Costume houses and living-history laundries keep asking us for a proper fluting iron: a hand-cranked table machine with a pair of hot fluted rollers that presses even, wavy pleats into starched collars, cuffs and ruffles. The old ones are worn out. Plan on 3,000 a year. These places have a stove but no gas or power, and the rollers need to reach about 150 °C. Pleats should be 3.5 to 4.5 mm apart, on strips up to 125 mm wide, and a metre of finished ruffle shouldn't take more than 12 turns.

A closed cuff, 200 mm round and still on its sleeve, has to go in without unpicking a seam. Both hands are busy with damp cloth, so the rollers must open at least 7 mm and stay open by themselves. The pressure should be settable from 30 to 80 N, for thin lawn up to heavy linen, and closing the machine shouldn't take more than 35 N of hand force. It has to fix to table tops 15 to 35 mm thick without tools, fit a 380 mm shelf when it's put away, and weigh no more than 6.5 kg. People will jam it and lean on it: allow for 200 N on the crank handle and 150 N on whatever opens it. Nothing may break, and it mustn't tip.

We're a small iron foundry with an ordinary machine shop. We don't make cores, and we have nothing that cuts flutes or gear teeth. It should cost us about 150 dollars to make.

---

**What the laundry asks of the machine**

Three things set the layout: a closed cuff must slip on from one end, the heat comes from a stove, and both hands are busy. The hard load cases are 200 N on the crank handle and 150 N on the opening lever.

**Design decisions**

1. **Hot slugs in hollow rollers.** Rollers heated on the stove themselves would have to be lifted out hot and meshed again each time. Instead, each roller has a 17 mm bore, open at the crank end, for a loose 16 mm steel slug. The lower slug has about 0.23 kg in its body and its roller weighs about 0.69 kg. From 500 °C they settle at (115 × 500 + 262 × 20) / 377 = 166 °C, before losses.

2. **The flutes are the gears.** Timing gears would have to be bought, against the cost aim. Round flutes drive each other at 1:1. With 24 flutes at 30.5 mm centres, the pitch is π × 30.5 / 24 = 4.0 mm and one turn feeds 96 mm. Crests are R0.7 and roots R0.9, which leaves 0.2 mm for cloth. Both rollers come from drawn fluted brass, since we can't cut flutes.

3. **A frame with one upright.** Uprights at both ends would be stiffer, but would shut out a closed cuff. The lower arm is therefore a cantilever: a flange 29 mm wide on a 7 mm web. Arm and roller together measure about 163 mm round where the strip lies, so a 200 mm cuff passes. The sleeve has about 80 mm under the free end.

4. **A swinging upper roller.** Vertical slides would need a guide at the free end, which is the second upright again. The upper roller hangs in a carrier that swings on a 10 mm pin, 40 mm behind the rollers and 25 mm above the upper one. A swing of 14° opens 8.7 mm between crests.

5. **Pressure from a leaf spring.** A dead weight of 80 N is 8 kg, more than the whole machine may weigh. An arched leaf, 16 × 1.5 mm on a 145 mm span, gives 48 × 206,000 × 4.5 / 145³ = 15 N/mm. An M8 knurled screw in the lever sets it, up to about 90 N. Thick cloth can lift the carrier about 2.3 mm before it meets the lever's nose. The spring then carries 125 N, and beside its hole 125 × 145 / 4 / 4.7 = 960 MPa, so it is hardened to 46 HRC.

6. **One latch for shut and open.** The latch's catch stands under the lever's tail to keep the rollers shut, and hooks over it to keep them open. Its side arm is a weight that swings it in, so no hand is needed. With 150 N on the paddle and the spring at 90 N, the catch carries (150 × 120 + 90 × 40) / 48 = 450 N. That is why the latch is ductile iron.

7. **Holding the crank end down.** An upward shove of 200 N at the grip lifts the lower journal with 200 × 261 / 158 = 330 N, more than the spring can hold. A closed eye would do it, but the roller couldn't be threaded in past the arm's upturned end. So the saddle is open, and a steel cap hooks over the journal from behind. The carrier's ring passes 15 mm above the axis, so the cap is 13.5 mm high and its nose only 2 mm thick. Its M5 screw sees 330 × 23.8 / 5.8 = 1,350 N; tightened to 5 Nm, it holds about 5,000 N.

8. **Crank.** The radius is 67 mm on an axis 140 mm above the table. A large hand is about 38 mm thick at the knuckles. With the axis at 98 mm, the grip would pass only 18 mm above the table and 9 mm from the clamp arm; the taller upright makes that 60 mm and about 42 mm. A thumb screw's dog point carries the 13.4 Nm: 13,400 / 9.85 = 1,360 N, or 111 MPa in shear.

9. **Keeping it on the table.** A 200 N push on the crank tips the machine about the front rim, hardest just behind the top of the circle, 215 mm from that rim. The clamp pulls 31 mm behind the rim, so it needs 200 × 215 / 31 = 1,390 N. An M8 wing screw gives 1,500 N at 2.4 Nm. The clamp is a C-shaped arm on a swivel, so that it reaches round the front or the side edge.

10. **Base.** A hollow iron plinth, 232 × 140 × 18 mm, with a 4 mm deck and thicker seats at the screws. Hollow, it keeps the machine within its mass.

**Making, at 3,000 a year**

- Base, frame, carrier, end plate, lever and crank: grey iron, sand cast. Latch and clamp arm: ductile iron, sand cast. Shapes draw without cores; bores and slots are machined from solid. Castings are japanned with bearings and threads masked.
- Rollers: fluted brass, ends turned and bored, polished.
- Journal cap: milled from bar, which saves a pattern.
- Studs, pins, knurled screws and clamp pad: turned from free-cutting steel. Slugs: mild steel bar.
- Swivel, wing screw and thumb screw: forged blanks, then turned. Grip spindle: cold headed.
- Spring: cut from strip, arched, hardened and tempered.
- Grip: turned walnut, varnished.
- Bought: M6 frame screws, M5 cap screw, washers, cross pin, hinge rivet.

**Assembly**

1. Fit the swivel in the base and rivet its washer on below. Rivet in the clamp arm with its screw and pad.
2. Press the lower stud and latch pin into the frame. Hang the latch and cross-pin it.
3. Screw the frame to the base from below.
4. Lay in the lower roller and fit the journal cap.
5. Put the upper roller in the carrier; press the upper stud into the end plate and fit it with its knurled screw.
6. Set the carrier on the lower roller and the lever in its fork. Screw in the pivot pin.
7. Add the leaf spring and pressure screw.
8. Rivet the spindle into the crank, slip on the grip and rivet its washer. Fasten the crank to the roller.
9. Turn the crank down, slide in the slugs and flute a test strip.

**Check against the brief**

- Pleat pitch: met, 4.0 mm.
- Strip width: met, 142 mm at full flute depth.
- Turns per metre: met, 10.4.
- Closed cuff of 200 mm: met, about 163 mm round arm and roller.
- Opening: met, 8.7 mm, held by the latch.
- Pressure of 30 to 80 N: met by calculation. The leaf gives 30 N at 2 mm and up to about 90 N with the screw home; the screw is backed off to allow for the head's weight.
- Closing force: 32 N of 35 N by calculation, not yet shown. Lifting the tail over the catch adds about 10 N to the spring. The paddle ends 123 mm from the pivot, so at a pressure of 80 N, with the fingers 10 mm in from its end, it takes 90 × 40 / 113 = 32 N. A paddle 20 mm shorter would take 90 × 40 / 93 = 39 N. With the screw right home, above the brief's range, it is 100 × 40 / 113 = 35.4 N; latching first and setting the screw afterwards avoids it. Friction isn't in these sums, so the force is still to be measured where the fingers lift; above 35 N, the paddle must grow.
- 150 °C: to be tested; what the frame and damp cloth draw from the 166 °C must be worked out first.
- Tables of 15 to 35 mm: met, with a condition. The screw covers 13 to 40 mm, but the arm swings in only under tops up to 30 mm. On thicker ones it is slid on upright, with the base slightly over the edge.
- Shelf and mass: met, 337 mm and 5.7 kg.
- 200 N and 150 N: strength to be load-tested, first at the cap's nose, the latch's catch, the tail of the lever with its long paddle, the frame's latch bracket, the base's deck under the upright, and the crank's arm and grip spindle. With 200 N at mid-grip the arm bends at 200 × 45 / 79 = 114 MPa, so its grade of iron must be fixed before release. Tipping isn't settled: 1,390 N of 1,500 N is close, on an assumed thread friction. The clamp's pull by hand is to be measured, and the wings widened if it falls short; sliding on a polished top is to be tested.
- Cost: not costed; the 150 dollars must be checked against suppliers' prices before release. Flutes that serve as gears, plain bearings, coreless castings and the cap from bar all serve it.

Known trade-offs: the tall upright spares knuckles, but uses 1,390 N of the clamp's 1,500 N, so the wing screw must be done up firmly. The room round the grip is still to be tried with a large hand. Changing the lower roller means taking the carrier off. Crank effort with damp cloth is still to be measured.

design.py (build123d, millimetres) builds the pieces and their assembly, and ends with product, the parts list, where each made piece names the folder of its shop programs. Its other words: bodies: what moves as one, the first standing still; joins: how the copies of a body hold; joints: a tree, each at 0 in the pose drawn; stops: copies that meet at the end of a range; followers: pushed along until they touch; springs: their two ends; order: each copy with the way it comes from, and how far; show: about six seconds of the product at work; pushed: stays until it is moved on; edge: stands at a table's edge; yearly: how many are made in a year; spec: the ratings, loads, sizes and flows of such a product; turn: leaves its place by turning. Part 1 of 2:

FILE: design.py
"""Crank fluting machine: two heated brass rollers in a cast-iron frame, with a leaf spring and a table clamp."""
from math import acos, cos, degrees, radians, sin, tan

from build123d import *


DRAFT, FORGE_DRAFT, STOCK = 1.5, 6, 1.5
END_PLAY, ROLLER_PLAY, BEARING_PLAY, CLOSE, TIGHT = 0.2, 0.6, 0.3, 0.05, 0.02

# Base
BASE_L, BASE_W, BASE_H, RIM_H, COVE = 232, 140, 18, 3.5, 19
DECK_T, SEAT_T, SEAT_D = 4, 6, 16  # hollow underside with spot-faced seats
RIB_X, RIB_T, RIB_Z = 61, 6, 3  # cross rib under the edge of the foot

# Rollers; the other sizes of the head are measured from the middle of their flutes
ROLLER_AT = Vector(-13, -22, 140)  # high enough for a fist on the grip to clear the table and the clamp arm
FLUTES, ROLLER_D, CENTRES = 24, 32.5, 30.5
FLUTE_DEPTH, CREST_R, ROOT_R = 2.2, 0.7, 0.9  # in mesh they leave an even 0.2 for the cloth
FLUTE_END, FLUTE_BEVEL, COLLAR_D, SHOULDER, JOURNAL_D = 73, 2, 26, 80, 23
LOWER_ENDS, UPPER_ENDS = (-FLUTE_END, 116), (-77, 92)
BORE_D, MOUTH, STUD_D, STUD_L, SEAT_L, SPIGOT_D, SPIGOT_L = 17, 0.8, 18, 5, 7, 10, 7
FLAT_AT, FLAT_W, DOG_D, DOG_L = 11, 8, 4, 2.3  # flat and hole for the crank's screw
SLUG_D, SLUG_BODY, SLUG_NOSE, TONGUE_T, HOOK_D, HOOK_AT = 16, 144, 2, 3, 7, 6

# Frame
FOOT_Z = BASE_H - ROLLER_AT.Z
FOOT_SCREWS = [(90.5, 8), (90.5, 48)]
ARM_R, UPTURN, THRUST, SADDLE_END = 15, -FLUTE_END - ROLLER_PLAY, SHOULDER + ROLLER_PLAY, 97
TOP_ARM_R, ELBOW_R, ELBOW_X = 11, 13, 85
PIVOT_Y, PIVOT_Z = 40, 25  # from the upper roller
PIVOT_D, PIVOT_HEAD_D, PIVOT_HEAD_L, PIN_D, PIN_L = 10, 19, 6, 8, 16
PIVOT_SEAT, PIVOT_THREAD, DRIVER_SLOT = 12, 12, (2, 2.5)
LATCH_X, LATCH_Y, LATCH_Z, LATCH_W = -3, 48, -26, 10  # from the pivot
CROSS_D, CROSS_L = 2.5, 14
LATCH_SEAT = Vector(LATCH_X, PIVOT_Y + LATCH_Y - LATCH_W / 2 - END_PLAY, CENTRES + PIVOT_Z + LATCH_Z)
CROSS_AT = LATCH_W + 2 * END_PLAY + CROSS_D / 2
LATCH_PIN_L = CROSS_AT + 4

# Journal cap: it holds the lower journal down in its saddle, from behind and under the carrier's ring
CAP_X, CAP_W, CAP_H, CAP_NOSE, CAP_HEEL = 87, 10, 13.5, -1, 26
CAP_SEAT_R, CAP_R = 3, 3.2  # the seat's corner is rounded into the upright, and the heel clears it
CAP_SCREW_AT, CAP_SCREW_L, CAP_HOLE = Vector(CAP_X, 17, 0), 25, 5.5
CAP_THREAD = CAP_SCREW_L - CAP_H + 2

# Carrier, end plate and lever
BAR_W, BAR_TOP, LEDGE, REBATE, PLATE_T, RING_R = 24, 28, 19, 2, 9, 15.5
PLATE_FACE = UPPER_ENDS[0] - ROLLER_PLAY
BAR_END, PLATE_SCREW_Z = PLATE_FACE - REBATE, (LEDGE + BAR_TOP) / 2
FORK_W, SLOT_W, SLOT_R, SLOT_ENDS = 26, 12, 4.5, (-16, 20)
BOSS_D, BOSS_Z, BOSS_H, RIB_W, TAIL_Z, PADDLE_END = 16, 28, 13, 10, 3, 123
HEEL_Z, HEEL_SEAT_Y, HEEL_SEAT_Z, SEAT_W, TAIL_T = 10.5, 24, 12, 16, 8  # milled, from the pivot
NOSE_Y, NOSE_Z, NOSE_SEAT_Y, NOSE_SEAT_Z = -23, 5.3, -27, 4  # the lever's nose ends the latched carrier's rise after 2.3 mm
CATCH_R, CATCH_X, HOLD_R = TAIL_Z - LATCH_Z, 6, 24  # the catch's crest and its underside, from the latch pin
CATCH_ROOT_R = 3

# Leaf spring and knurled screws
SPRING_W, SPRING_T, SPRING_HOLE, SPRING_PRELOAD = 16, 1.5, 3.4, 3  # 15 N/mm; the free arch stands so much higher
ARCH_R, ARCH_ANGLE, LEG, TOE_R, TOE = 125, 20, 22, 25, 4
SPRING_RISE = (ARCH_R + TOE_R + SPRING_T) * (1 - cos(radians(ARCH_ANGLE))) + LEG * sin(radians(ARCH_ANGLE))
PRESSURE_L, PRESSURE_HEAD, TIP_D, TIP_L = 23, (19, 8), 3, 3  # screwed home, it presses with about 90 N
PLATE_SCREW_L, PLATE_SCREW_HEAD, HEAD_COLLAR = 16, (17, 7), (10, 2)
GROOVE_W, GROOVE_DEPTH = 2, 1.2
RELIEF_D, RELIEF_L = 6.4, 2.5  # lets an M8 screw run right up to its head

# Crank
CRANK_AT, CRANK_R, CRANK_LEAN = 98, 67, 15
HUB_D, HUB_L, EYE_D, EYE_X, EYE_T = 30, 18, 21, 51, 8
SET_X, SET_BOSS, THUMB_D, THUMB_L, THUMB_TURN = 9, 19, 6, 10, 30
GRIP_L, GRIP_BORE, GRIP_PLAY, SPINDLE_D, TENON_D, PEEN, PEEN_SEAT = 81, 9.5, 0.3, 9, 8, (11, 3), 12
SPINDLE_COLLAR, RECESS_D = (14, 3), 15  # the collar lies in a recess of the grip
GRIP_WASHER, GRIP_PEEN = (6.4, 12, 1.6), (8, 1.5)  # ISO 7089 M6

# Clamp
SWIVEL_AT, SWIVEL_TURN = Vector(81, -39, BASE_H), -25
DISC_D, DISC_T, HINGE_Z, EARS_W, GAP_W, SHANK_D, RIVET_D = 25, 2.5, 11, 18, 8.6, 11, 5
SWIVEL_WASHER, SWIVEL_PEEN = (5.3, 15, 1.2), (7.5, 1.2)  # ISO 7093 M5, riveted against the shank's shoulder
WEB_W, FLANGE_W, NUT_D, NUT_ENDS = 7, 15, 15, (76, 91)
PAD_D, PAD_H, PAD_HOLE, PAD_CUP, PAD_AT, PAD_NECK = 18, 7, 5, 13, 70, 3.2
WING_AT, WING_R, WING_OUT, WING_T, WING_SHANK = 50, 7.5, 7, 3.5, 42
CLAMP_DROOP, WING_TURN = 7.5, 26

O, X, Y, Z = Vector(), Vector(1, 0, 0), Vector(0, 1, 0), Vector(0, 0, 1)
UP = (Align.CENTER, Align.CENTER, Align.MIN)
SET_WAY = -Y.rotate(Axis.X, CRANK_LEAN)  # the crank's screw stands so much past square to its arm


def outline(*corners):
    """A face through corners (u, v), or (u, v, radius) where they are rounded."""
    with BuildSketch() as sketch:
        Polygon(*[corner[:2] for corner in corners], align=None)
        for u, v, *radius in corners:
            if radius:
                fillet(sketch.vertices().sort_by_distance((u, v, 0))[0], radius[0])
    return sketch.sketch


def symmetric(*side):
    """An outline from the corners of its right side, bottom to top."""
    return outline(*side, *[(-u, *rest) for u, *rest in reversed(side)])


def slab(plane, shape, width, edge=0, angle=DRAFT):
    """A cast shape, drafted both ways from its parting plane, with rounded edges."""
    with BuildPart() as part:
        with BuildSketch():
            add(shape)
        extrude(amount=width / 2)
        draft(part.faces().filter_by(Axis.Z, reverse=True), Plane.XY, angle)
        if edge:
            fillet(part.faces().sort_by(Axis.Z)[-1].edges(), edge)
        mirror(about=Plane.XY)
    return plane * part.part


def prism(plane, shape, length=400):
    with BuildPart() as part:
        with BuildSketch(plane):
            add(shape)
        extrude(amount=length / 2, both=True)
    return part.part


def turned(*corners):
    """A round piece about z, from its half section (radius, z)."""
    with BuildPart() as part:
        with BuildSketch(Plane.XZ):
            add(outline(*corners))
        revolve(axis=Axis.Z)
    return part.part


def barrel(at, along, start, end, d, edge=0.8):
    """A round boss that lies in the parting plane; its ends are slightly domed, for draft."""
    dome = d / 2 * tan(radians(2 * DRAFT))
    return Plane(at, z_dir=along) * turned((0, start), (1, start), (d / 2, start + dome, edge), (d / 2, end - dome, edge), (1, end), (0, end))


def drill(at, along, d, depth, tap=0, tap_depth=0):
    """Cuts a hole with its drill point, and its thread, into the piece being built."""
    with Locations(Plane(at, z_dir=along)):
        Cylinder(d / 2, depth, align=UP, mode=Mode.SUBTRACT)
        with Locations((0, 0, depth)):
            Cone(d / 2, 0, 0.3 * d, align=UP, mode=Mode.SUBTRACT)
        if tap:
            Cylinder(tap / 2, tap_depth, align=UP, mode=Mode.SUBTRACT)


def trim(low, high):
    """Mills the box between two corners off the piece being built."""
    with Locations(low):
        Box(*(Vector(high) - Vector(low)), align=Align.MIN, mode=Mode.SUBTRACT)


def relief(shoulder):
    """Cuts the neck at the end of an M8 thread into the piece being built."""
    add(turned((RELIEF_D / 2, shoulder - RELIEF_L), (5, shoulder - RELIEF_L), (5, shoulder), (RELIEF_D / 2, shoulder)), mode=Mode.SUBTRACT)


def washer(bore, d, t):
    return turned((bore / 2, 0), (d / 2, 0), (d / 2, t), (bore / 2, t))


def peened(shoulder, way, plate, head):
    """The section of a tenon that is riveted over a washer, from its shoulder to the axis."""
    tenon, face = (plate[0] - 0.1) / 2, shoulder + way * plate[2]
    end = face + way * head[1]
    return [(tenon, shoulder), (tenon, face), (head[0] / 2, face), (head[0] / 2, end, head[1] - 0.2), (0, end)]


def base_seats():
    return [(ROLLER_AT.X + x, ROLLER_AT.Y + y, 6.6) for x, y in FOOT_SCREWS] + [(SWIVEL_AT.X, SWIVEL_AT.Y, SHANK_D)]


def base_casting():
    def section(half):
        deck = half - COVE
        return symmetric((half, -STOCK), (half - 0.2, RIM_H, 1.5), (deck + 1.5, 7, 7), (deck - 0.2, BASE_H + STOCK))

    with BuildPart() as base:
        add(prism(Plane.XZ, section(BASE_L / 2)))
        add(prism(Plane.YZ, section(BASE_W / 2)), mode=Mode.INTERSECT)
        with BuildPart(mode=Mode.SUBTRACT) as hollow:
            with BuildSketch(Plane.XY.offset(-STOCK)):
                RectangleRounded(BASE_L - 2 * COVE - 3, BASE_W - 2 * COVE - 3, 5.5)
            extrude(amount=BASE_H - DECK_T + STOCK, taper=5)
            fillet(hollow.faces().sort_by(Axis.Z)[-1].edges(), 3)
        with Locations(*[(x, y, BASE_H - SEAT_T - STOCK) for x, y, _ in base_seats()]):
            Cone(SEAT_D / 2 - 1, SEAT_D / 2 + 1.5, SEAT_T, align=UP)
        add(prism(Plane.XZ.shift_origin((RIB_X, 0, 0)), symmetric((RIB_T / 2 - 0.5, RIB_Z, 1.5), (RIB_T / 2, BASE_H - DECK_T, 2), (RIB_T, BASE_H - DECK_T + 0.5)),
                  BASE_W - 2 * COVE - 2))
    return base.part


def make_base():
    with BuildPart() as base:
        add(base_casting())
        split(bisect_by=Plane.XY, keep=Keep.TOP)
        split(bisect_by=Plane.XY.offset(BASE_H), keep=Keep.BOTTOM)
        for x, y, d in base_seats():
            with Locations((x, y, 0)):
                Cylinder(SEAT_D / 2, BASE_H - SEAT_T, align=UP, mode=Mode.SUBTRACT)
                Hole(d / 2)
    return base.part


def frame_casting():
    top, foot = CENTRES + PIVOT_Z, FOOT_Z - 2.5
    behind = Plane.XZ.offset(-PIVOT_Y)
    with BuildPart() as frame:
        # lower arm: a flange that turns up at both ends, on a web
        add(slab(Plane.XZ, outline((-81, 16), (-81, -26, 15), (89, -26, 7), (89, -4), (THRUST + 0.2, -4), (THRUST + 0.2, -20.5, 4),
                                   (UPTURN - 0.2, -20.5, 5), (UPTURN - 0.2, 16)), 2 * ARM_R - 1, 1.5))
        add(prism(Plane.YZ, symmetric((ARM_R, -30), (ARM_R, 13, 14))), mode=Mode.INTERSECT)
        add(barrel(O, X, -79, UPTURN + 2.2, 24))
        add(barrel(O, X, THRUST - 2.3, SADDLE_END + 2.3, 2 * ARM_R))
        add(slab(Plane.XZ, outline((-80.3, -5), (-77, -37.5, 17), (75, -52.5, 20), (77, FOOT_Z + 1), (96.5, FOOT_Z + 1), (96.5, -13),
                                   (83, -13), (83, -23, 6), (-74.5, -23, 9), (-75, -5)), 7, 2))
        fillet([edge for edge in frame.edges(Select.NEW) if edge.length > FLUTE_END and edge.center().Z > -2 * ARM_R], 2.5)
        # upright on its foot
        with BuildPart():
            add(slab(Plane.XZ, outline((76, foot), (103, foot), (103, FOOT_Z + 5), (98, FOOT_Z + 5, 3), (96, FOOT_Z + 35, 100), (96, 46), (85, 46),
                                       (85, FOOT_Z + 35, 100), (82.5, FOOT_Z + 5, 3), (76, FOOT_Z + 5)), 140, angle=1.1))
            add(prism(Plane.YZ, outline((-3, foot - 1), (66, foot - 1), (66, FOOT_Z + 5), (57, FOOT_Z + 8, 8), (54, 8, 100), (46, 42), (33, 43),
                                        (CAP_HEEL - STOCK, STOCK, 3), (0, STOCK), (-2, -60), (-3, FOOT_Z + 6))), mode=Mode.INTERSECT)
        # pad behind the saddle, for the journal cap and its screw
        with BuildSketch(Plane.XZ), Locations((CAP_X, -9)):
            RectangleRounded(CAP_W + 2, 23, 2)
        extrude(amount=-CAP_HEEL, taper=DRAFT)
        fillet([edge for edge in frame.edges(Select.NEW) if edge.center().Y > CAP_HEEL - 0.1], 2)
        # round upper arm
        with BuildLine(behind):
            FilletPolyline((FORK_W / 2 + 1, top), (ELBOW_X, top), (ELBOW_X, top - ELBOW_R - 1), radius=ELBOW_R)
        with BuildSketch(Plane((FORK_W / 2 + 1, PIVOT_Y, top), z_dir=X)):
            Circle(TOP_ARM_R)
        sweep()
        add(barrel((0, PIVOT_Y, top), X, FORK_W / 2 - STOCK, FORK_W / 2 + 7, 2 * TOP_ARM_R - 2))
        with BuildSketch(Plane.XY.offset(top - ELBOW_R - 1)), Locations((ELBOW_X, PIVOT_Y)):
            Circle(TOP_ARM_R)
        with BuildSketch(Plane.XY.offset(10)), Locations((90.5, PIVOT_Y)):
            Circle(3.5)
        loft()
        # bracket and rear projection for the latch
        add(slab(behind, outline((16, top), (36, top), (30, 23, 14), (-6, 23), (-6, 35), (16, 35, 5)), 10, 2))
        with Locations(Plane(LATCH_SEAT + (0, STOCK, 0), z_dir=-Y)):
            Cone(8, 9, LATCH_SEAT.Y + STOCK - PIVOT_Y + 6, align=UP)
    return frame.part


def make_frame():
    top = CENTRES + PIVOT_Z
    with BuildPart() as frame:
        add(frame_casting())
        split(bisect_by=Plane.XY.offset(FOOT_Z), keep=Keep.TOP)
        trim((UPTURN, -16, -16), (UPTURN + 3, 16, 16))
        trim((THRUST - 3, -16, -16), (THRUST, 16, 16))
        trim((SADDLE_END, -16, -16), (SADDLE_END + 3, 16, 16))
        with BuildSketch(Plane.YZ.offset(THRUST - 3)):  # open saddle, and seat for the journal cap
            add(outline((-16, 0), (CAP_HEEL, 0, CAP_SEAT_R), (CAP_HEEL, 16), (-16, 16)))
        extrude(amount=SADDLE_END - THRUST + 6, mode=Mode.SUBTRACT)
        trim((FORK_W / 2 - 3, PIVOT_Y - 12, top - 12), (FORK_W / 2 + END_PLAY, PIVOT_Y + 12, top + 12))
        trim(LATCH_SEAT - (10, 0, 10), LATCH_SEAT + (10, 3, 10))
        drill((SADDLE_END, 0, 0), -X, JOURNAL_D, 20)
        drill((UPTURN, 0, 0), -X, SPIGOT_D, 10)
        with Locations(Plane((FORK_W / 2 + END_PLAY, PIVOT_Y, top), z_dir=X)):  # flat-bottomed seat for the pivot pin's shoulder
            Cylinder(PIVOT_D / 2, PIVOT_SEAT, align=UP, mode=Mode.SUBTRACT)
        drill((FORK_W / 2 + END_PLAY + PIVOT_SEAT, PIVOT_Y, top), X, 6.8, PIVOT_THREAD + 7, tap=8, tap_depth=PIVOT_THREAD + 3)
        drill(LATCH_SEAT, -Y, PIN_D, PIN_L + 2)
        for x, y in FOOT_SCREWS:
            drill((x, y, FOOT_Z), Z, 5, 15, tap=6, tap_depth=12)
        drill(CAP_SCREW_AT, -Z, 4.2, CAP_THREAD + 2.5, tap=5, tap_depth=CAP_THREAD)
    return frame.part


def make_journal_cap():
    """Its sole lies on the saddle's face, its heel stands against the upright, and its nose reaches past the journal's top"""
    with BuildPart() as cap:
        with BuildSketch(Plane.YZ):
            add(outline((CAP_NOSE, 0), (CAP_HEEL, 0, CAP_R), (CAP_HEEL, CAP_H, CAP_R), (CAP_NOSE, CAP_H)))
            Circle(JOURNAL_D / 2, mode=Mode.SUBTRACT)
        extrude(amount=CAP_W / 2, both=True)
        with Locations((0, CAP_SCREW_AT.Y, CAP_H)):
            Hole(CAP_HOLE / 2)
    return cap.part


def flute_section():
    """Round crests and round roots, joined by short straight flanks."""
    half = 180 / FLUTES
    crest, root = X * (ROLLER_D / 2 - CREST_R), (X * (ROLLER_D / 2 - FLUTE_DEPTH + ROOT_R)).rotate(Axis.Z, half)
    normal = (root - crest).normalized().rotate(Axis.Z, -degrees(acos((CREST_R + ROOT_R) / (root - crest).length)))
    high, low = crest + normal * CREST_R, root - normal * ROOT_R
    with BuildLine() as flute:
        ThreePointArc((high.X, -high.Y), crest + X * CREST_R, high)
        Line(high, low)
        hollow = ThreePointArc(low, root - root.normalized() * ROOT_R, Vector(low.X, -low.Y).rotate(Axis.Z, 2 * half))
        Line(hollow @ 1, Vector(high.X, -high.Y).rotate(Axis.Z, 2 * half))
    with BuildSketch() as section:
        with BuildLine():
            add([flute.line.rotate(Axis.Z, 2 * half * k) for k in range(FLUTES)])
        make_face()
    return section.sketch


def journal_section(end, play):
    journal = (JOURNAL_D - play) / 2
    return [(journal - 0.5, end), (journal, end - 0.5), (journal, SHOULDER), (COLLAR_D / 2, SHOULDER)]


# The lower roller's end fits the crank closely; behind it, the journal has its running play.
NECK = [((JOURNAL_D - CLOSE) / 2, CRANK_AT + 0.5), ((JOURNAL_D - BEARING_PLAY) / 2, CRANK_AT), ((JOURNAL_D - BEARING_PLAY) / 2, SHOULDER), (COLLAR_D / 2, SHOULDER)]


def roller(left, right, play):
    journal, face, rim = (JOURNAL_D - BEARING_PLAY) / 2, ROLLER_D / 2 - FLUTE_BEVEL, FLUTE_END - FLUTE_BEVEL - 1
    with BuildPart() as part:
        with BuildSketch():
            add(flute_section())
        extrude(amount=FLUTE_END, both=True)
        add(turned((0, -FLUTE_END), (face, -FLUTE_END), (ROLLER_D / 2 + 1, -rim), (ROLLER_D / 2 + 1, rim), (face, FLUTE_END), (0, FLUTE_END)), mode=Mode.INTERSECT)
        add(turned((0, right), *journal_section(right, play), (COLLAR_D / 2, 0), (journal, 0), (journal, left), (0, left)))
        Hole(BORE_D / 2)
        chamfer(part.edges().group_by(Axis.Z)[-1].sort_by(SortBy.RADIUS)[0], MOUTH)
        with Locations((0, 0, left)):
            Cylinder(STUD_D / 2, SEAT_L, align=UP, mode=Mode.SUBTRACT)
    return part.part


def make_lower_roller():
    with BuildPart() as part:
        add(roller(*LOWER_ENDS, CLOSE))
        add(turned(*NECK), mode=Mode.SUBTRACT)
        trim((-10, -15, CRANK_AT + SET_X - FLAT_W / 2), (10, -FLAT_AT, CRANK_AT + SET_X + FLAT_W / 2))
        drill((0, -FLAT_AT, CRANK_AT + SET_X), Y, DOG_D, 5)
    return part.part


def make_upper_roller():
    return roller(*UPPER_ENDS, BEARING_PLAY)


def stud_section():
    """Knurled spigot below z = 0, bearing above it; the knurl is drawn smooth"""
    stud, spigot = (STUD_D - BEARING_PLAY) / 2, (SPIGOT_D + TIGHT) / 2
    return [(0, -SPIGOT_L), (spigot - 0.3, -SPIGOT_L), (spigot, 0.8 - SPIGOT_L), (spigot, 0), (stud, 0), (stud, STUD_L - 0.4), (stud - 0.4, STUD_L), (0, STUD_L)]


def make_roller_stud():
    return turned(*stud_section())


def slug_length(left, right):
    return right - left - STUD_L


def slug(length):
    """Its flat tongue reaches to the roller's mouth, with room for tongs on both sides and an eye for a hook"""
    with BuildPart() as part:
        Cylinder(SLUG_D / 2, length, align=UP)
        chamfer(part.edges().sort_by(Axis.Z)[0], SLUG_NOSE)
        trim((-10, TONGUE_T / 2, SLUG_BODY), (10, 10, length))
        trim((-10, -10, SLUG_BODY), (10, -TONGUE_T / 2, length))
        with Locations(Plane.XZ.shift_origin((0, 0, length - HOOK_AT))):
            Hole(HOOK_D / 2)
    return part.part


def make_lower_slug():
    return slug(slug_length(*LOWER_ENDS))


def make_upper_slug():
    return slug(slug_length(*UPPER_ENDS))

def carrier_casting():
    right, half, heel = UPPER_ENDS[1] - 0.5, BAR_W / 2, PIVOT_Z + HEEL_Z + STOCK
    with BuildPart() as carrier:
        # bar, with a block and a boss for the end plate
        add(prism(Plane.YZ, symmetric((5, PIVOT_Z - 3.5, 8), (half - 0.1, PIVOT_Z - 1.4, 1.2), (half, PIVOT_Z), (half - 0.6, PIVOT_Z + 1.5), (8, BAR_TOP, 4))))
        add(prism(Plane.XZ, outline((BAR_END - 2, PIVOT_Z), (BAR_END - 1.7, 30), (85, 30), (85, 15), (BAR_END - 1.7, 15))), mode=Mode.INTERSECT)
        with BuildPart():
            add(prism(Plane.XZ, outline((BAR_END - 1.8, PIVOT_Z - 1), (BAR_END - STOCK, LEDGE - STOCK), (BAR_END + 4, LEDGE - STOCK), (BAR_END + 6, PIVOT_Z - 2.5, 3), (BAR_END + 12, PIVOT_Z - 1))))
            add(prism(Plane.YZ, symmetric((half - 0.8, 15), (half - 0.4, PIVOT_Z))), mode=Mode.INTERSECT)
        add(barrel((0, 0, PLATE_SCREW_Z), X, BAR_END + 1, BAR_END + 19, 8.4, 2.5))
        # ring
        with BuildPart():
            add(prism(Plane.YZ, symmetric((RING_R, -RING_R, RING_R - 0.5), (RING_R + 0.7, PIVOT_Z), (RING_R, PIVOT_Z + 1.5, 2), (8, BAR_TOP, 4))))
            add(prism(Plane.XZ, outline((THRUST - STOCK, -20), (right - 0.9, -20), (right, PIVOT_Z), (right - 0.2, BAR_TOP + 0.5, 3), (THRUST - 5.5, BAR_TOP + 0.5),
                                        (THRUST - 6, PIVOT_Z), (THRUST - 5.8, 22), (THRUST - 2.4, 20, 2))), mode=Mode.INTERSECT)
        # rear arm
        with BuildPart():
            add(prism(Plane.YZ, outline((4, 22), (4, BAR_TOP - 0.3), (39, 35.5, 25), (55, 30, 8), (66, heel), (70, heel, 1), (71, PIVOT_Z), (66, 13.3, 2),
                                        (56, 18, 4), (40, 12.5, 14), (22, 22, 15))))
            add(slab(Plane.XY.offset(PIVOT_Z), symmetric((17, 0), (12, 18, 20), (12, 75)), 30), mode=Mode.INTERSECT)
        add(barrel((0, PIVOT_Y, PIVOT_Z), X, -FORK_W / 2 - 2, FORK_W / 2 + 2, 17))
    return carrier.part

def make_carrier():
    with BuildPart() as carrier:
        add(carrier_casting())
        split(bisect_by=Plane.YZ.offset(BAR_END), keep=Keep.TOP)
        trim((BAR_END, -20, 10), (BAR_END + 8, 20, LEDGE))
        trim((THRUST - 3, -20, -20), (THRUST, 20, 14))
        split(bisect_by=Plane.XY.offset(PIVOT_Z + HEEL_Z), keep=Keep.BOTTOM)
        trim((FORK_W / 2, PIVOT_Y - 10, 10), (FORK_W / 2 + 3, PIVOT_Y + 10, 40))
        trim((-FORK_W / 2 - 3, PIVOT_Y - 10, 10), (-FORK_W / 2, PIVOT_Y + 10, 40))
        with BuildSketch(), Locations((0, PIVOT_Y + sum(SLOT_ENDS) / 2)):
            RectangleRounded(SLOT_W, SLOT_ENDS[1] - SLOT_ENDS[0], SLOT_R)
        extrude(amount=40, mode=Mode.SUBTRACT)
        with BuildSketch(Plane.XY.offset(PIVOT_Z + NOSE_SEAT_Z)), Locations((0, PIVOT_Y + NOSE_SEAT_Y / 2)):
            RectangleRounded(SLOT_W, -NOSE_SEAT_Y, SLOT_R)
        extrude(amount=10, mode=Mode.SUBTRACT)
        drill((UPPER_ENDS[1], 0, 0), -X, JOURNAL_D, 18)
        drill((-FORK_W / 2, PIVOT_Y, PIVOT_Z), X, PIVOT_D, FORK_W + 2)
        drill((BAR_END, 0, PLATE_SCREW_Z), X, 4.2, 14, tap=5, tap_depth=11)
    return carrier.part


def end_plate_casting():
    """Lies on its inner face, with y up the plate."""
    with BuildPart() as plate:
        with BuildSketch(Plane.XY.offset(-STOCK)):
            add(symmetric((ARM_R, -1, 1.5), (ARM_R, BAR_TOP - 2, 3), (7, BAR_TOP + 0.2, 10)))
            Circle(11.5)
            fillet(vertices().filter_by_position(Axis.X, -12, 12).filter_by_position(Axis.Y, -2, 0), 1)
        extrude(amount=PLATE_T + STOCK, taper=DRAFT)
        fillet(plate.faces().sort_by(Axis.Z)[-1].edges(), 1.2)
    return plate.part


def make_end_plate():
    with BuildPart() as plate:
        add(end_plate_casting())
        split(bisect_by=Plane.XY, keep=Keep.TOP)
        trim((-20, LEDGE, 0), (20, 30, REBATE))  # step under the bar
        Hole(SPIGOT_D / 2)
        with Locations((0, PLATE_SCREW_Z)):
            Hole(5.5 / 2)
    return plate.part


def lever_casting():
    top, heel, tail, nose = BOSS_Z + BOSS_H, HEEL_SEAT_Z - STOCK, TAIL_Z - STOCK, NOSE_Z - STOCK
    with BuildPart() as lever:
        add(slab(Plane.YZ, outline((-PIVOT_Y, BOSS_Z + 1), (-13, BOSS_Z + 1, 10), (-13, 15, 5), (NOSE_Y, 10, 2), (NOSE_Y, nose, 1.7), (-10.5, nose, 2),
                                   (-9, -9, 8), (9, -9, 8), (11, heel, 5), (32, heel, 4), (37.5, tail, 4),
                                   (58, tail, 10), (66, TAIL_Z + 0.6, 10), (82, TAIL_Z + 0.6), (82, TAIL_Z + 4.6), (57, TAIL_Z + TAIL_T, 30), (41, TAIL_Z + TAIL_T, 3),
                                   (33, 24, 12), (8, 27, 20), (-14, top - 1, 25), (-PIVOT_Y, top - 1)), RIB_W, 1.5))
        add(barrel((0, -PIVOT_Y, 0), Z, BOSS_Z, top, BOSS_D, 1.2))
        with Locations(Plane.YZ, Plane.ZY):
            Cone(8, 7.5, SLOT_W / 2 + 1, align=UP)
        # paddle
        with BuildPart():
            add(slab(Plane.YZ, outline((50, TAIL_Z - 0.1), (PADDLE_END + 1, TAIL_Z - 0.1), (PADDLE_END + 1, TAIL_Z + 5.2), (50, TAIL_Z + 5.2)), 24))
            add(prism(Plane.XY, symmetric((3, 55), (9, 68, 10), (9, PADDLE_END, 7))), mode=Mode.INTERSECT)
            fillet(edges().filter_by(Axis.Z, reverse=True).filter_by(lambda edge: abs(edge.center().X) > 4), 1.5)
    return lever.part


LEVER_SEATS = [(NOSE_Y + 2, NOSE_Z), (HEEL_SEAT_Y, HEEL_SEAT_Z), (LATCH_Y, TAIL_Z)]


def make_lever():
    cheek = (SLOT_W - END_PLAY) / 2
    with BuildPart() as lever:
        add(lever_casting())
        trim((cheek, -10, -10), (10, 10, 10))
        trim((-10, -10, -10), (-cheek, 10, 10))
        for y, z in LEVER_SEATS:
            trim((-10, y - SEAT_W / 2, -5), (10, y + SEAT_W / 2, z))
        drill((-10, 0, 0), X, PIVOT_D, 20)
        drill((0, -PIVOT_Y, BOSS_Z - 1), Z, 8, BOSS_H + 2)
    return lever.part


def latch_casting():
    """The side arm's weight closes it. The lever's tail lies on the catch, past centre, to keep the rollers shut, and under it to keep them open"""
    stop = -RIB_W / 2 - LATCH_X
    with BuildPart() as latch:
        add(slab(Plane.XY, outline((0, -5), (22, -3, 40), (60, 7, 80), (99, 6, 10), (95, 31, 15), (62, 31, 40), (30, 8, 40), (0, 5)), 5, 1.2))
        add(slab(Plane.XY, outline((-6, -3), (3, 2), (stop, 8, 3), (stop, HOLD_R, 1), (CATCH_X + 1.5, HOLD_R, 1), (CATCH_X + 1.5, CATCH_R - 1), (CATCH_X, CATCH_R),
                                   (stop - 6, CATCH_R - 1.5, CATCH_ROOT_R), (stop, CATCH_R + 6, 1),  # the root is rounded into the stem, clear of the tail's corner
                                   (stop, CATCH_R + TAIL_T + 4, 8), (-10, 50, 20), (-13, 74, 2.4), (-18.5, 74, 2.4), (-14, 28, 60)), 9, 0.8))
        with Locations(Plane.XY, Plane.YX):
            Cone(8.5, 8, LATCH_W / 2 + STOCK, align=UP)
    return latch.part


def make_latch():
    with BuildPart() as latch:
        add(latch_casting())
        Box(300, 300, LATCH_W, mode=Mode.INTERSECT)
        Hole(PIVOT_D / 2)
    return latch.part


def pivot_section():
    """A shoulder screw: its shank bears in the frame's reamed seat, and its square shoulder locks on the seat's floor and sets the fork's end play"""
    bearing, length, head = (PIVOT_D - CLOSE) / 2, FORK_W + 2 * END_PLAY, PIVOT_HEAD_D / 2
    neck = -PIVOT_SEAT
    tip, top = neck - PIVOT_THREAD, length + PIVOT_HEAD_L
    return [(0, tip), (3.2, tip), (4, tip + 0.8), (4, neck), (bearing - 0.2, neck), (bearing, neck + STOCK), (bearing, length),
            (head, length), (head, top - 1), (head - 1, top), (0, top)]


def make_pivot_pin():
    section, (width, depth) = pivot_section(), DRIVER_SLOT
    neck, top = section[3][1], section[-1][1]
    with BuildPart() as pin:
        add(turned(*section))
        relief(neck)
        trim((-PIVOT_HEAD_D, -width / 2, top - depth), (PIVOT_HEAD_D, width / 2, top))
    return pin.part


def latch_pin_section():
    """Knurled spigot below z = 0, bearing above it; the knurl is drawn smooth"""
    spigot, bearing = (PIN_D + TIGHT) / 2, (PIVOT_D - CLOSE) / 2
    return [(0, -PIN_L), (spigot - 0.3, -PIN_L), (spigot, 1 - PIN_L), (spigot, 0), (bearing, 0), (bearing, LATCH_PIN_L - 0.8), (bearing - 0.8, LATCH_PIN_L), (0, LATCH_PIN_L)]


def make_latch_pin():
    with BuildPart() as pin:
        add(turned(*latch_pin_section()))
        with Locations(Plane.XZ.shift_origin((0, 0, CROSS_AT))):
            Hole(CROSS_D / 2)
    return pin.part


def make_leaf_spring():
    with BuildPart() as spring:
        with BuildSketch(Plane.XZ):
            with BuildLine():
                arch = JernArc((0, SPRING_RISE + SPRING_T / 2), (1, 0), ARCH_R + SPRING_T / 2, -ARCH_ANGLE)
                leg = PolarLine(arch @ 1, LEG, -ARCH_ANGLE)
                toe = JernArc(leg @ 1, leg % 1, TOE_R + SPRING_T / 2, ARCH_ANGLE)
                PolarLine(toe @ 1, TOE, 0)
                mirror(about=Plane.YZ)
            trace(line_width=SPRING_T)
        extrude(amount=SPRING_W / 2, both=True)
        Hole(SPRING_HOLE / 2)
    return spring.part


def knurled_screw(section):
    """Its head has two knurled rims with a groove between them; the knurl is drawn smooth"""
    r, low, top = section[-3][0], section[-5][1], section[-1][1]
    with BuildPart() as screw:
        add(turned(*section))
        with BuildSketch(Plane.XZ), Locations((r, (low + top) / 2)):
            Rectangle(2 * GROOVE_DEPTH, GROOVE_W)
        revolve(axis=Axis.Z, mode=Mode.SUBTRACT)
    return screw.part


def knob(shoulder, d, h):
    collar, z = HEAD_COLLAR[0] / 2, shoulder + HEAD_COLLAR[1]
    return [(collar, shoulder), (collar, z), (d / 2 - 0.5, z), (d / 2, z + 0.5), (d / 2, z + h - 0.5), (d / 2 - 0.5, z + h), (0, z + h)]


PRESSURE_SECTION = [(0, -TIP_L), (TIP_D / 2 - 0.4, -TIP_L), (TIP_D / 2, 0.4 - TIP_L), (TIP_D / 2, 0), (3.2, 0), (4, 0.8), (4, PRESSURE_L), *knob(PRESSURE_L, *PRESSURE_HEAD)]
PLATE_SCREW_SECTION = [(0, -PLATE_SCREW_L), (1.9, -PLATE_SCREW_L), (2.5, 0.6 - PLATE_SCREW_L), (2.5, 0), *knob(0, *PLATE_SCREW_HEAD)]


def make_pressure_screw():
    with BuildPart() as screw:
        add(knurled_screw(PRESSURE_SECTION))
        relief(PRESSURE_L)
    return screw.part


def make_plate_screw():
    return knurled_screw(PLATE_SCREW_SECTION)


def crank_casting():
    root, middle = HUB_L - 7.2, EYE_X - EYE_T / 2
    with BuildPart() as crank:
        with BuildLine(Plane.XZ):
            FilletPolyline((root, 10), (root, 24), (middle, 43), (middle, CRANK_R - 7), radius=14)
        with BuildSketch(Plane.XY.offset(10)), Locations((root, 0)):
            Ellipse(5, 8.5)
        with BuildSketch(Plane.XY.offset(CRANK_R - 7)), Locations((middle, 0)):
            Ellipse(3.8, 7)
        sweep(multisection=True)
        add(barrel(O, X, 0, HUB_L + 0.5, HUB_D))
        fillet(crank.edges(Select.NEW), 2)
        add(barrel((0, 0, CRANK_R), X, EYE_X - EYE_T - STOCK, EYE_X + 2, EYE_D))
        fillet(crank.edges(Select.NEW), 2)
        with Locations(Plane(SET_X * X, z_dir=SET_WAY).offset(JOURNAL_D / 2)):
            Cone(8.3, 6, SET_BOSS - JOURNAL_D / 2, align=UP)
    return crank.part


def make_crank():
    with BuildPart() as crank:
        add(crank_casting())
        split(bisect_by=Plane.YZ.offset(EYE_X), keep=Keep.BOTTOM)
        with Locations(Plane((EYE_X - EYE_T, 0, CRANK_R), z_dir=-X)):
            Cylinder(PEEN_SEAT / 2, 3, align=UP, mode=Mode.SUBTRACT)
            Hole(TENON_D / 2)
        drill((-1, 0, 0), X, JOURNAL_D, HUB_L + 3)
        drill(SET_X * X + SET_BOSS * SET_WAY, -SET_WAY, THUMB_D, 10)
    return crank.part


def thumb_head():
    with BuildPart() as head:
        with BuildSketch(mode=Mode.PRIVATE) as oval, Locations((0, THUMB_L + 6)):
            SlotOverall(16, 11)
        add(slab(Plane.XZ, oval.sketch, 3, 1, FORGE_DRAFT))
        add(turned((0, THUMB_L), (4, THUMB_L), (3.8, THUMB_L + 1.5, 2), (1, THUMB_L + 5), (0, THUMB_L + 5)))
    return head.part


# The dog point stands in the journal's hole and carries the torque; its shoulder clamps on the flat.
DOG_R = (DOG_D - CLOSE) / 2
THUMB_SHANK = [(0, -DOG_L), (DOG_R - 0.2, -DOG_L), (DOG_R, 0.2 - DOG_L), (DOG_R, 0), (THUMB_D / 2 - 0.4, 0), (THUMB_D / 2, 0.4), (THUMB_D / 2, THUMB_L)]


def make_thumb_screw():
    with BuildPart() as screw:
        add(thumb_head())
        add(turned(*THUMB_SHANK, (0, THUMB_L)))
    return screw.part


GRIP_SIDE = [(10.5, 0), (10.5, 3.5, 3), (8, 9, 10), (8.5, 22, 60), (13.5, 54, 90), (11, 73, 22), (6, GRIP_L)]


def make_grip():
    deep = SPINDLE_COLLAR[1]
    return turned((GRIP_BORE / 2, deep), (RECESS_D / 2, deep), (RECESS_D / 2, 0), *GRIP_SIDE, (GRIP_BORE / 2, GRIP_L))


def spindle_section():
    """Between its two tenons."""
    shank, collar, t = SPINDLE_D / 2, SPINDLE_COLLAR[0] / 2, SPINDLE_COLLAR[1]
    return [(collar, 0), (collar, t), (shank + 0.4, t), (shank, t + 0.4), (shank, GRIP_L + 2 * GRIP_PLAY)]


SPINDLE_RIVETS = peened(0, -1, (TENON_D, EYE_D, EYE_T), PEEN), peened(GRIP_L + 2 * GRIP_PLAY, 1, GRIP_WASHER, GRIP_PEEN)


def make_grip_spindle():
    return turned(*SPINDLE_RIVETS[0][::-1], *spindle_section(), *SPINDLE_RIVETS[1])


def make_grip_washer():
    return washer(*GRIP_WASHER)


def swivel_top():
    with BuildPart() as top:
        Cylinder(DISC_D / 2, 10)
        add(slab(Plane.XZ, symmetric((DISC_D, -2.8), (DISC_D, DISC_T + 1.3)), DISC_D + 1, angle=FORGE_DRAFT), mode=Mode.INTERSECT)
        add(slab(Plane.XZ, symmetric((9.5, 0.5), (6.5, HINGE_Z + 7, 6)), EARS_W, 1.5, FORGE_DRAFT))
    return top.part


SWIVEL_RIVET = peened(-SEAT_T - END_PLAY, -1, SWIVEL_WASHER, SWIVEL_PEEN)


def make_swivel():
    shank, neck = (SHANK_D - BEARING_PLAY) / 2, SWIVEL_RIVET[0][1]
    with BuildPart() as swivel:
        add(swivel_top())
        split(bisect_by=Plane.XY, keep=Keep.TOP)
        add(turned((0, 0), (shank, 0), (shank, neck), *SWIVEL_RIVET))
        trim((-15, -GAP_W / 2, DISC_T), (15, GAP_W / 2, 25))
        with Locations(Plane.XZ.shift_origin((0, 0, HINGE_Z))):
            Hole((RIVET_D + 0.1) / 2)
    return swivel.part


def make_swivel_washer():
    return washer(*SWIVEL_WASHER)


def clamp_arm_casting():
    """The hinge is at the origin, and the screw lies along x."""
    inner, outer = NUT_ENDS[0] + 1, NUT_ENDS[1] - 0.5
    with BuildPart() as arm:
        add(slab(Plane.XZ, outline((-7, -7, 6.5), (6, -7, 6), (4.5, 14.5, 30), (21, 40.5, 22), (inner + 1, 37, 24), (inner + 1, 2), (outer, 2), (outer, 51, 34),
                                   (15, 57, 34), (-7, 18, 30)), WEB_W, 1.5))
        add(slab(Plane.XZ, outline((6.5, 13), (21.5, 38.5, 22), (inner, 35, 24), (inner, 2), (inner + 5.5, 2), (inner + 5.5, 40, 29), (18, 44.2, 27), (0.8, 16.5)), FLANGE_W, 1.5))
        add(barrel(O, X, *NUT_ENDS, NUT_D))
    return arm.part


def make_clamp_arm():
    with BuildPart() as arm:
        add(clamp_arm_casting())
        drill((0, -5, 0), Y, RIVET_D + 0.2, 10)
        drill((NUT_ENDS[0] - 1, 0, 0), X, 8, NUT_ENDS[1] - NUT_ENDS[0] + 2)
    return arm.part


def wing_head():
    with BuildPart() as head:
        with BuildSketch(mode=Mode.PRIVATE) as wings:
            with Locations((-WING_OUT, WING_AT), (WING_OUT, WING_AT)):
                Circle(WING_R)
            fillet(wings.vertices().filter_by_position(Axis.X, -1, 1), 12)
        add(slab(Plane.XZ, wings.sketch, WING_T, 1, FORGE_DRAFT))
        add(turned((0, WING_SHANK), (5, WING_SHANK), (4.6, WING_SHANK + 2.5, 4), (1, WING_AT + 1), (0, WING_AT + 1)))
    return head.part


WING_STEM = [((PAD_HOLE - 0.2) / 2, 0), (3.3, 0), (4, 0.7), (4, WING_SHANK)]


def make_wing_screw():
    neck = WING_STEM[0][0]
    with BuildPart() as screw:
        add(wing_head())
        add(turned((0, -PAD_NECK - 1.3), (neck + 1.3, -PAD_NECK - 1.3), (neck, -PAD_NECK), *WING_STEM, (0, WING_SHANK)))
        relief(WING_SHANK)
    return screw.part


PAD_SIDE = [(4, 0), (PAD_D / 2, -2.5, 4), (PAD_D / 2, -PAD_H)]


def make_clamp_pad():
    return turned((PAD_HOLE / 2, 0), *PAD_SIDE, (PAD_CUP / 2, -PAD_H), (PAD_HOLE / 2, (PAD_CUP - PAD_HOLE) / 2 - PAD_H))


def make_frame_screw():  # ISO 7045 M6x16
    return turned((0, -16), (2.4, -16), (3, -15.4), (3, 0), (6, 0), (6, 4.6, 2.5), (0, 4.6))


def make_cap_screw():  # ISO 4762 M5
    return turned((0, -CAP_SCREW_L), (1.9, -CAP_SCREW_L), (2.5, 0.6 - CAP_SCREW_L), (2.5, 0), (4.25, 0), (4.25, 5, 0.5), (0, 5))


def make_cross_pin():  # ISO 8752 spring pin, as squeezed in its hole
    r = CROSS_D / 2
    return turned((r - 0.5, 0), (r - 0.2, 0), (r, 0.4), (r, CROSS_L - 0.4), (r - 0.2, CROSS_L), (r - 0.5, CROSS_L))


def make_hinge_rivet():  # as set, and named by its grip: a DIN 660 rivet of 5 x 25 closes it
    head, high = 1.75 * RIVET_D / 2, 0.6 * RIVET_D
    with BuildPart() as rivet:
        with Locations((0, 0, high - (ball := (head ** 2 + high ** 2) / (2 * high)))):
            Sphere(ball)
        split(bisect_by=Plane.XY, keep=Keep.TOP)
        mirror(about=Plane.XY.offset(-EARS_W / 2))
        with Locations((0, 0, -EARS_W)):
            Cylinder(RIVET_D / 2, EARS_W, align=UP)
    return rivet.part


# Where things stand
ALONG_X, ALONG_Y = Rot(0, 90, 0), Rot(-90, 0, 0)
lower = Pos(ROLLER_AT)
upper = lower * Pos(0, 0, CENTRES)
pivot = upper * Pos(0, PIVOT_Y, PIVOT_Z)
latch_at = pivot * Pos(LATCH_X, LATCH_Y, LATCH_Z)
crank_at = lower * Rot(-CRANK_LEAN, 0, 0) * Pos(CRANK_AT, 0, 0)
eye = crank_at * Pos(EYE_X, 0, CRANK_R) * ALONG_X
crown = upper * Pos(0, 0, BAR_TOP + SPRING_RISE + SPRING_T)
swivel_at = Pos(SWIVEL_AT) * Rot(0, 0, SWIVEL_TURN)
clamp = swivel_at * Pos(0, 0, HINGE_Z) * Rot(0, CLAMP_DROOP, 0)
pad_at = clamp * Pos(PAD_AT, 0, 0) * ALONG_X

if __name__ == "__main__":
    stud, frame_screw = make_roller_stud(), make_frame_screw()
    assembly = Compound(children=[
        Location() * make_base(),  # Base-1
        lower * make_frame(),  # Frame-1
        *[lower * Pos(x, y, FOOT_Z - SEAT_T) * Rot(180, 0, 0) * frame_screw for x, y in FOOT_SCREWS],  # Frame screw
        lower * Pos(UPTURN, 0, 0) * ALONG_X * stud,  # Roller stud-1
        upper * Pos(PLATE_FACE, 0, 0) * ALONG_X * stud,  # Roller stud-2
        lower * ALONG_X * make_lower_roller(),  # Lower roller-1
        lower * Pos(CAP_X, 0, 0) * make_journal_cap(),  # Journal cap-1
        lower * Pos(CAP_SCREW_AT + CAP_H * Z) * make_cap_screw(),  # Cap screw-1
        upper * Rot(180 / FLUTES, 0, 0) * ALONG_X * make_upper_roller(),  # Upper roller-1
        lower * Pos(LOWER_ENDS[0] + STUD_L, 0, 0) * ALONG_X * make_lower_slug(),  # Lower slug-1
        upper * Pos(UPPER_ENDS[0] + STUD_L, 0, 0) * ALONG_X * make_upper_slug(),  # Upper slug-1
        upper * make_carrier(),  # Carrier-1
        upper * Pos(PLATE_FACE, 0, 0) * Rot(90, -90, 0) * make_end_plate(),  # End plate-1
        upper * Pos(PLATE_FACE - PLATE_T, 0, PLATE_SCREW_Z) * Rot(0, -90, 0) * make_plate_screw(),  # Plate screw-1
        pivot * make_lever(),  # Lever-1
        pivot * Pos(FORK_W / 2 + END_PLAY, 0, 0) * Rot(0, -90, 0) * make_pivot_pin(),  # Pivot pin-1
        latch_at * Rot(90, 0, 0) * make_latch(),  # Latch-1
        lower * Pos(LATCH_SEAT) * ALONG_Y * make_latch_pin(),  # Latch pin-1
        lower * Pos(LATCH_SEAT + (0, CROSS_AT, -CROSS_L / 2)) * make_cross_pin(),  # Cross pin-1
        upper * Pos(0, 0, BAR_TOP) * make_leaf_spring(),  # Leaf spring-1
        crown * make_pressure_screw(),  # Pressure screw-1
        crank_at * make_crank(),  # Crank-1
        lower * Pos(CRANK_AT + SET_X, -FLAT_AT, 0) * Rot(90, 0, 90 - THUMB_TURN) * make_thumb_screw(),  # Thumb screw-1
        eye * Pos(0, 0, GRIP_PLAY) * make_grip(),  # Grip-1
        eye * make_grip_spindle(),  # Grip spindle-1
        eye * Pos(0, 0, GRIP_L + 2 * GRIP_PLAY) * make_grip_washer(),  # Grip washer-1
        swivel_at * make_swivel(),  # Swivel-1
        swivel_at * Pos(0, 0, -SEAT_T - END_PLAY - SWIVEL_WASHER[2]) * make_swivel_washer(),  # Swivel washer-1
        swivel_at * Pos(0, EARS_W / 2, HINGE_Z) * ALONG_Y * make_hinge_rivet(),  # Hinge rivet-1
        clamp * make_clamp_arm(),  # Clamp arm-1
        pad_at * Rot(0, 0, WING_TURN) * make_wing_screw(),  # Wing screw-1
        pad_at * make_clamp_pad(),  # Clamp pad-1
    ])

JAPAN, STEEL = "#1b1a1c paint", "blackened steel"
IRON, MALLEABLE, BAR, MILD = "cast iron", "ductile iron", "free-cutting steel 11SMnPb30", "mild steel S235"

LATCH_CLEAR, LATCH_OPEN, OVER_CREST, NOSE_GAP, HEEL_GAP, HELD_OPEN, LIFT = 25, 57.5, -1, -3.2, 2.9, 14, 16
CLAMPED = {"swivel": -SWIVEL_TURN, "clamp": 90 - CLAMP_DROOP}  # over the right edge, so that the crank overhangs the table


def made(name, material, finish, *threads, **words):
    listed = [{"male": male, "d": d, "pitch": {5: 0.8, 6: 1, 8: 1.25}[d], "from": start, "to": end} for male, d, start, end in threads]
    return {name: {"folder": name.lower().replace(" ", "_"), "material": material, "finish": finish, **({"threads": listed} if listed else {}), **words}}


def joint(name, on, moves, place, axis, kind="hinge", **words):
    return {"name": name, "type": kind, "on": on, "moves": moves, "at": place.position, "axis": axis, **words}


clamp_axis, screw_axis = Plane(clamp).y_dir, Plane(clamp).x_dir
product = {
    "name": "Crank fluting machine",
    "yearly": 3000,
    "pieces": {
        **made("Base", IRON, JAPAN),
        **made("Frame", IRON, JAPAN, (False, 8, *[[FORK_W / 2 + END_PLAY + PIVOT_SEAT + x, PIVOT_Y, CENTRES + PIVOT_Z] for x in (0, PIVOT_THREAD + 3)]),
               (False, 5, CAP_SCREW_AT, CAP_SCREW_AT - CAP_THREAD * Z)),
        **made("Carrier", IRON, JAPAN, (False, 5, [BAR_END, 0, PLATE_SCREW_Z], [BAR_END + 11, 0, PLATE_SCREW_Z])),
        **made("End plate", IRON, JAPAN),
        **made("Lever", IRON, JAPAN, (False, 8, [0, -PIVOT_Y, BOSS_Z], [0, -PIVOT_Y, BOSS_Z + BOSS_H])),
        **made("Latch", MALLEABLE, JAPAN),
        **made("Crank", IRON, JAPAN, (False, THUMB_D, SET_X * X + SET_BOSS * SET_WAY, SET_X * X + JOURNAL_D / 2 * SET_WAY)),
        **made("Swivel", MILD, JAPAN, set=True),
        **made("Clamp arm", MALLEABLE, JAPAN, (False, 8, [NUT_ENDS[0], 0, 0], [NUT_ENDS[1], 0, 0])),
        **made("Lower roller", "brass C360", "brass"),
        **made("Upper roller", "brass C360", "brass"),
        **made("Roller stud", BAR, STEEL),
        **made("Lower slug", MILD, STEEL),
        **made("Upper slug", MILD, STEEL),
        **made("Pivot pin", BAR, STEEL, (True, 8, *[[0, 0, pivot_section()[0][1] + z] for z in (0, PIVOT_THREAD - RELIEF_L)])),
        **made("Latch pin", BAR, STEEL),
        **made("Leaf spring", "spring steel", STEEL),
        **made("Pressure screw", BAR, STEEL, (True, 8, [0, 0, 0], [0, 0, PRESSURE_L - RELIEF_L])),
        **made("Plate screw", BAR, STEEL, (True, 5, [0, 0, -PLATE_SCREW_L], [0, 0, -3])),
        **made("Thumb screw", "steel C45", STEEL, (True, THUMB_D, [0, 0, 0], [0, 0, THUMB_L - 1.5])),
        **made("Wing screw", MILD, STEEL, (True, 8, [0, 0, 0], [0, 0, WING_SHANK - RELIEF_L]), set=True),
        **made("Clamp pad", BAR, STEEL),
        **made("Grip", "walnut", "walnut"),
        **made("Grip spindle", "cold-heading steel C10C", STEEL, set=True),
        **made("Journal cap", BAR, STEEL),
        "Frame screw": {"bought": "ISO7045 M6x16"},
        "Cap screw": {"bought": f"ISO4762 M5x{CAP_SCREW_L}", "finish": STEEL},
        "Grip washer": {"bought": "ISO7089 M6", "finish": STEEL},
        "Swivel washer": {"bought": "large washer ISO 7093 M5", "material": MILD, "finish": "zinc steel"},
        "Cross pin": {"bought": f"spring pin ISO 8752 {CROSS_D} x {CROSS_L}", "material": "spring steel", "finish": STEEL},
        "Hinge rivet": {"bought": f"RIVET {RIVET_D}x{EARS_W}", "finish": STEEL},
    },
    "bodies": {
        "frame": ["Base-1", "Frame-1"],
        "crank": ["Lower roller-1", "Crank-1", "Thumb screw-1", "Grip spindle-1", "Grip washer-1"],
        "grip": ["Grip-1"],
        "carrier": ["Carrier-1", "End plate-1", "Roller stud-2", "Plate screw-1", "Leaf spring-1"],
        "upper roller": ["Upper roller-1"],
        "lower slug": ["Lower slug-1"],
        "upper slug": ["Upper slug-1"],
        "lever": ["Lever-1"],
        "pressure screw": ["Pressure screw-1"],
        "latch": ["Latch-1"],
        "swivel": ["Swivel-1", "Swivel washer-1", "Hinge rivet-1"],
        "clamp arm": ["Clamp arm-1"],
        "wing screw": ["Wing screw-1"],
        "pad": ["Clamp pad-1"],
    },
    "joins": [
        ["Roller stud-1", "Frame-1", "press"], ["Roller stud-2", "End plate-1", "press"],
        ["Latch pin-1", "Frame-1", "press"], ["Cross pin-1", "Latch pin-1", "press"],
        ["Grip spindle-1", "Crank-1", "stake"], ["Grip spindle-1", "Grip washer-1", "stake"],
        ["Swivel-1", "Swivel washer-1", "stake"], ["Hinge rivet-1", "Swivel-1", "stake"],
    ],
    "joints": [
        joint("crank", "frame", "crank", lower, -X, after=CLAMPED, holds_by="hand"),
        joint("grip", "crank", "grip", eye, X),
        # a finger opens the latch, whose crest raises the lever's tail a little on its way, and its weight shuts it
        joint("latch", "frame", "latch", latch_at, -Y, range=[0, LATCH_OPEN], after={"lever": OVER_CREST}, holds_by="hand"),
        # the hand lifts, and the latch then falls in over the tail and keeps the rollers apart; at 0 they stand as with cloth between them
        joint("lift", "frame", "carrier", pivot, -X, range=[0, LIFT], after={"latch": LATCH_CLEAR, "lever": HEEL_GAP}, holds_by="hand"),
        # the lever turns on the frame's pivot pin, between its nose and the carrier's heel; the hand raises it and the catch holds it at 0
        joint("lever", "carrier", "lever", pivot, -X, range=[NOSE_GAP, HEEL_GAP], after={"latch": LATCH_CLEAR}, holds_by="hand"),
        joint("upper roller", "carrier", "upper roller", upper, -X),
        joint("pressure", "lever", "pressure screw", crown, -Z, "screw", pitch=1.25, range=[-5700, 950], comes_out=True),
        # the slugs lie loose on the bottom of the bores, whose mouths stay open for changing them; they are drawn centred
        joint("lower slug", "crank", "lower slug", lower, X, "slide", range=[0, 190], comes_out=True),
        joint("upper slug", "upper roller", "upper slug", upper, X, "slide", range=[0, 170], comes_out=True, after={**CLAMPED, "crank": 180}),
        joint("swivel", "frame", "swivel", swivel_at, Z, range=[-136, 75]),
        joint("clamp", "swivel", "clamp arm", clamp, clamp_axis, range=[-67, 84.5], after={"swivel": CLAMPED["swivel"]}, holds_by="hand"),
        joint("wing screw", "clamp arm", "wing screw", pad_at, -screw_axis, "screw", pitch=1.25, range=[-1780, 6090], after={"clamp": -20}),
        joint("pad", "wing screw", "pad", pad_at, screw_axis),
    ],
    "stops": [
        {"joint": "latch", "at": 0, "between": ["Latch-1", "Lever-1"]},
        {"joint": "latch", "at": LATCH_OPEN, "between": ["Latch-1", "Lever-1"]},
        {"joint": "lever", "at": NOSE_GAP, "between": ["Lever-1", "Carrier-1"]},
        {"joint": "lever", "at": HEEL_GAP, "between": ["Lever-1", "Carrier-1"]},
        {"joint": "lift", "at": LIFT, "between": ["Carrier-1", "Frame-1"]},
    ],
    # in use it stands at a table's edge, and the clamp reaches round under the top
    "edge": [1, 0, BASE_L / 2],
    # the flutes are the gearing: they push the upper roller round at 1:1, and let it go when it is lifted
    "followers": [{"joint": "upper roller", "between": ["Upper roller-1", "Lower roller-1"], "pushed": True}],
    # the leaf stands on both its toes; "from" lies midway between them
    "springs": [{"copy": "Leaf spring-1", "from": ["carrier", (upper * Pos(0, 0, BAR_TOP)).position], "to": ["pressure screw", crown.position]}],
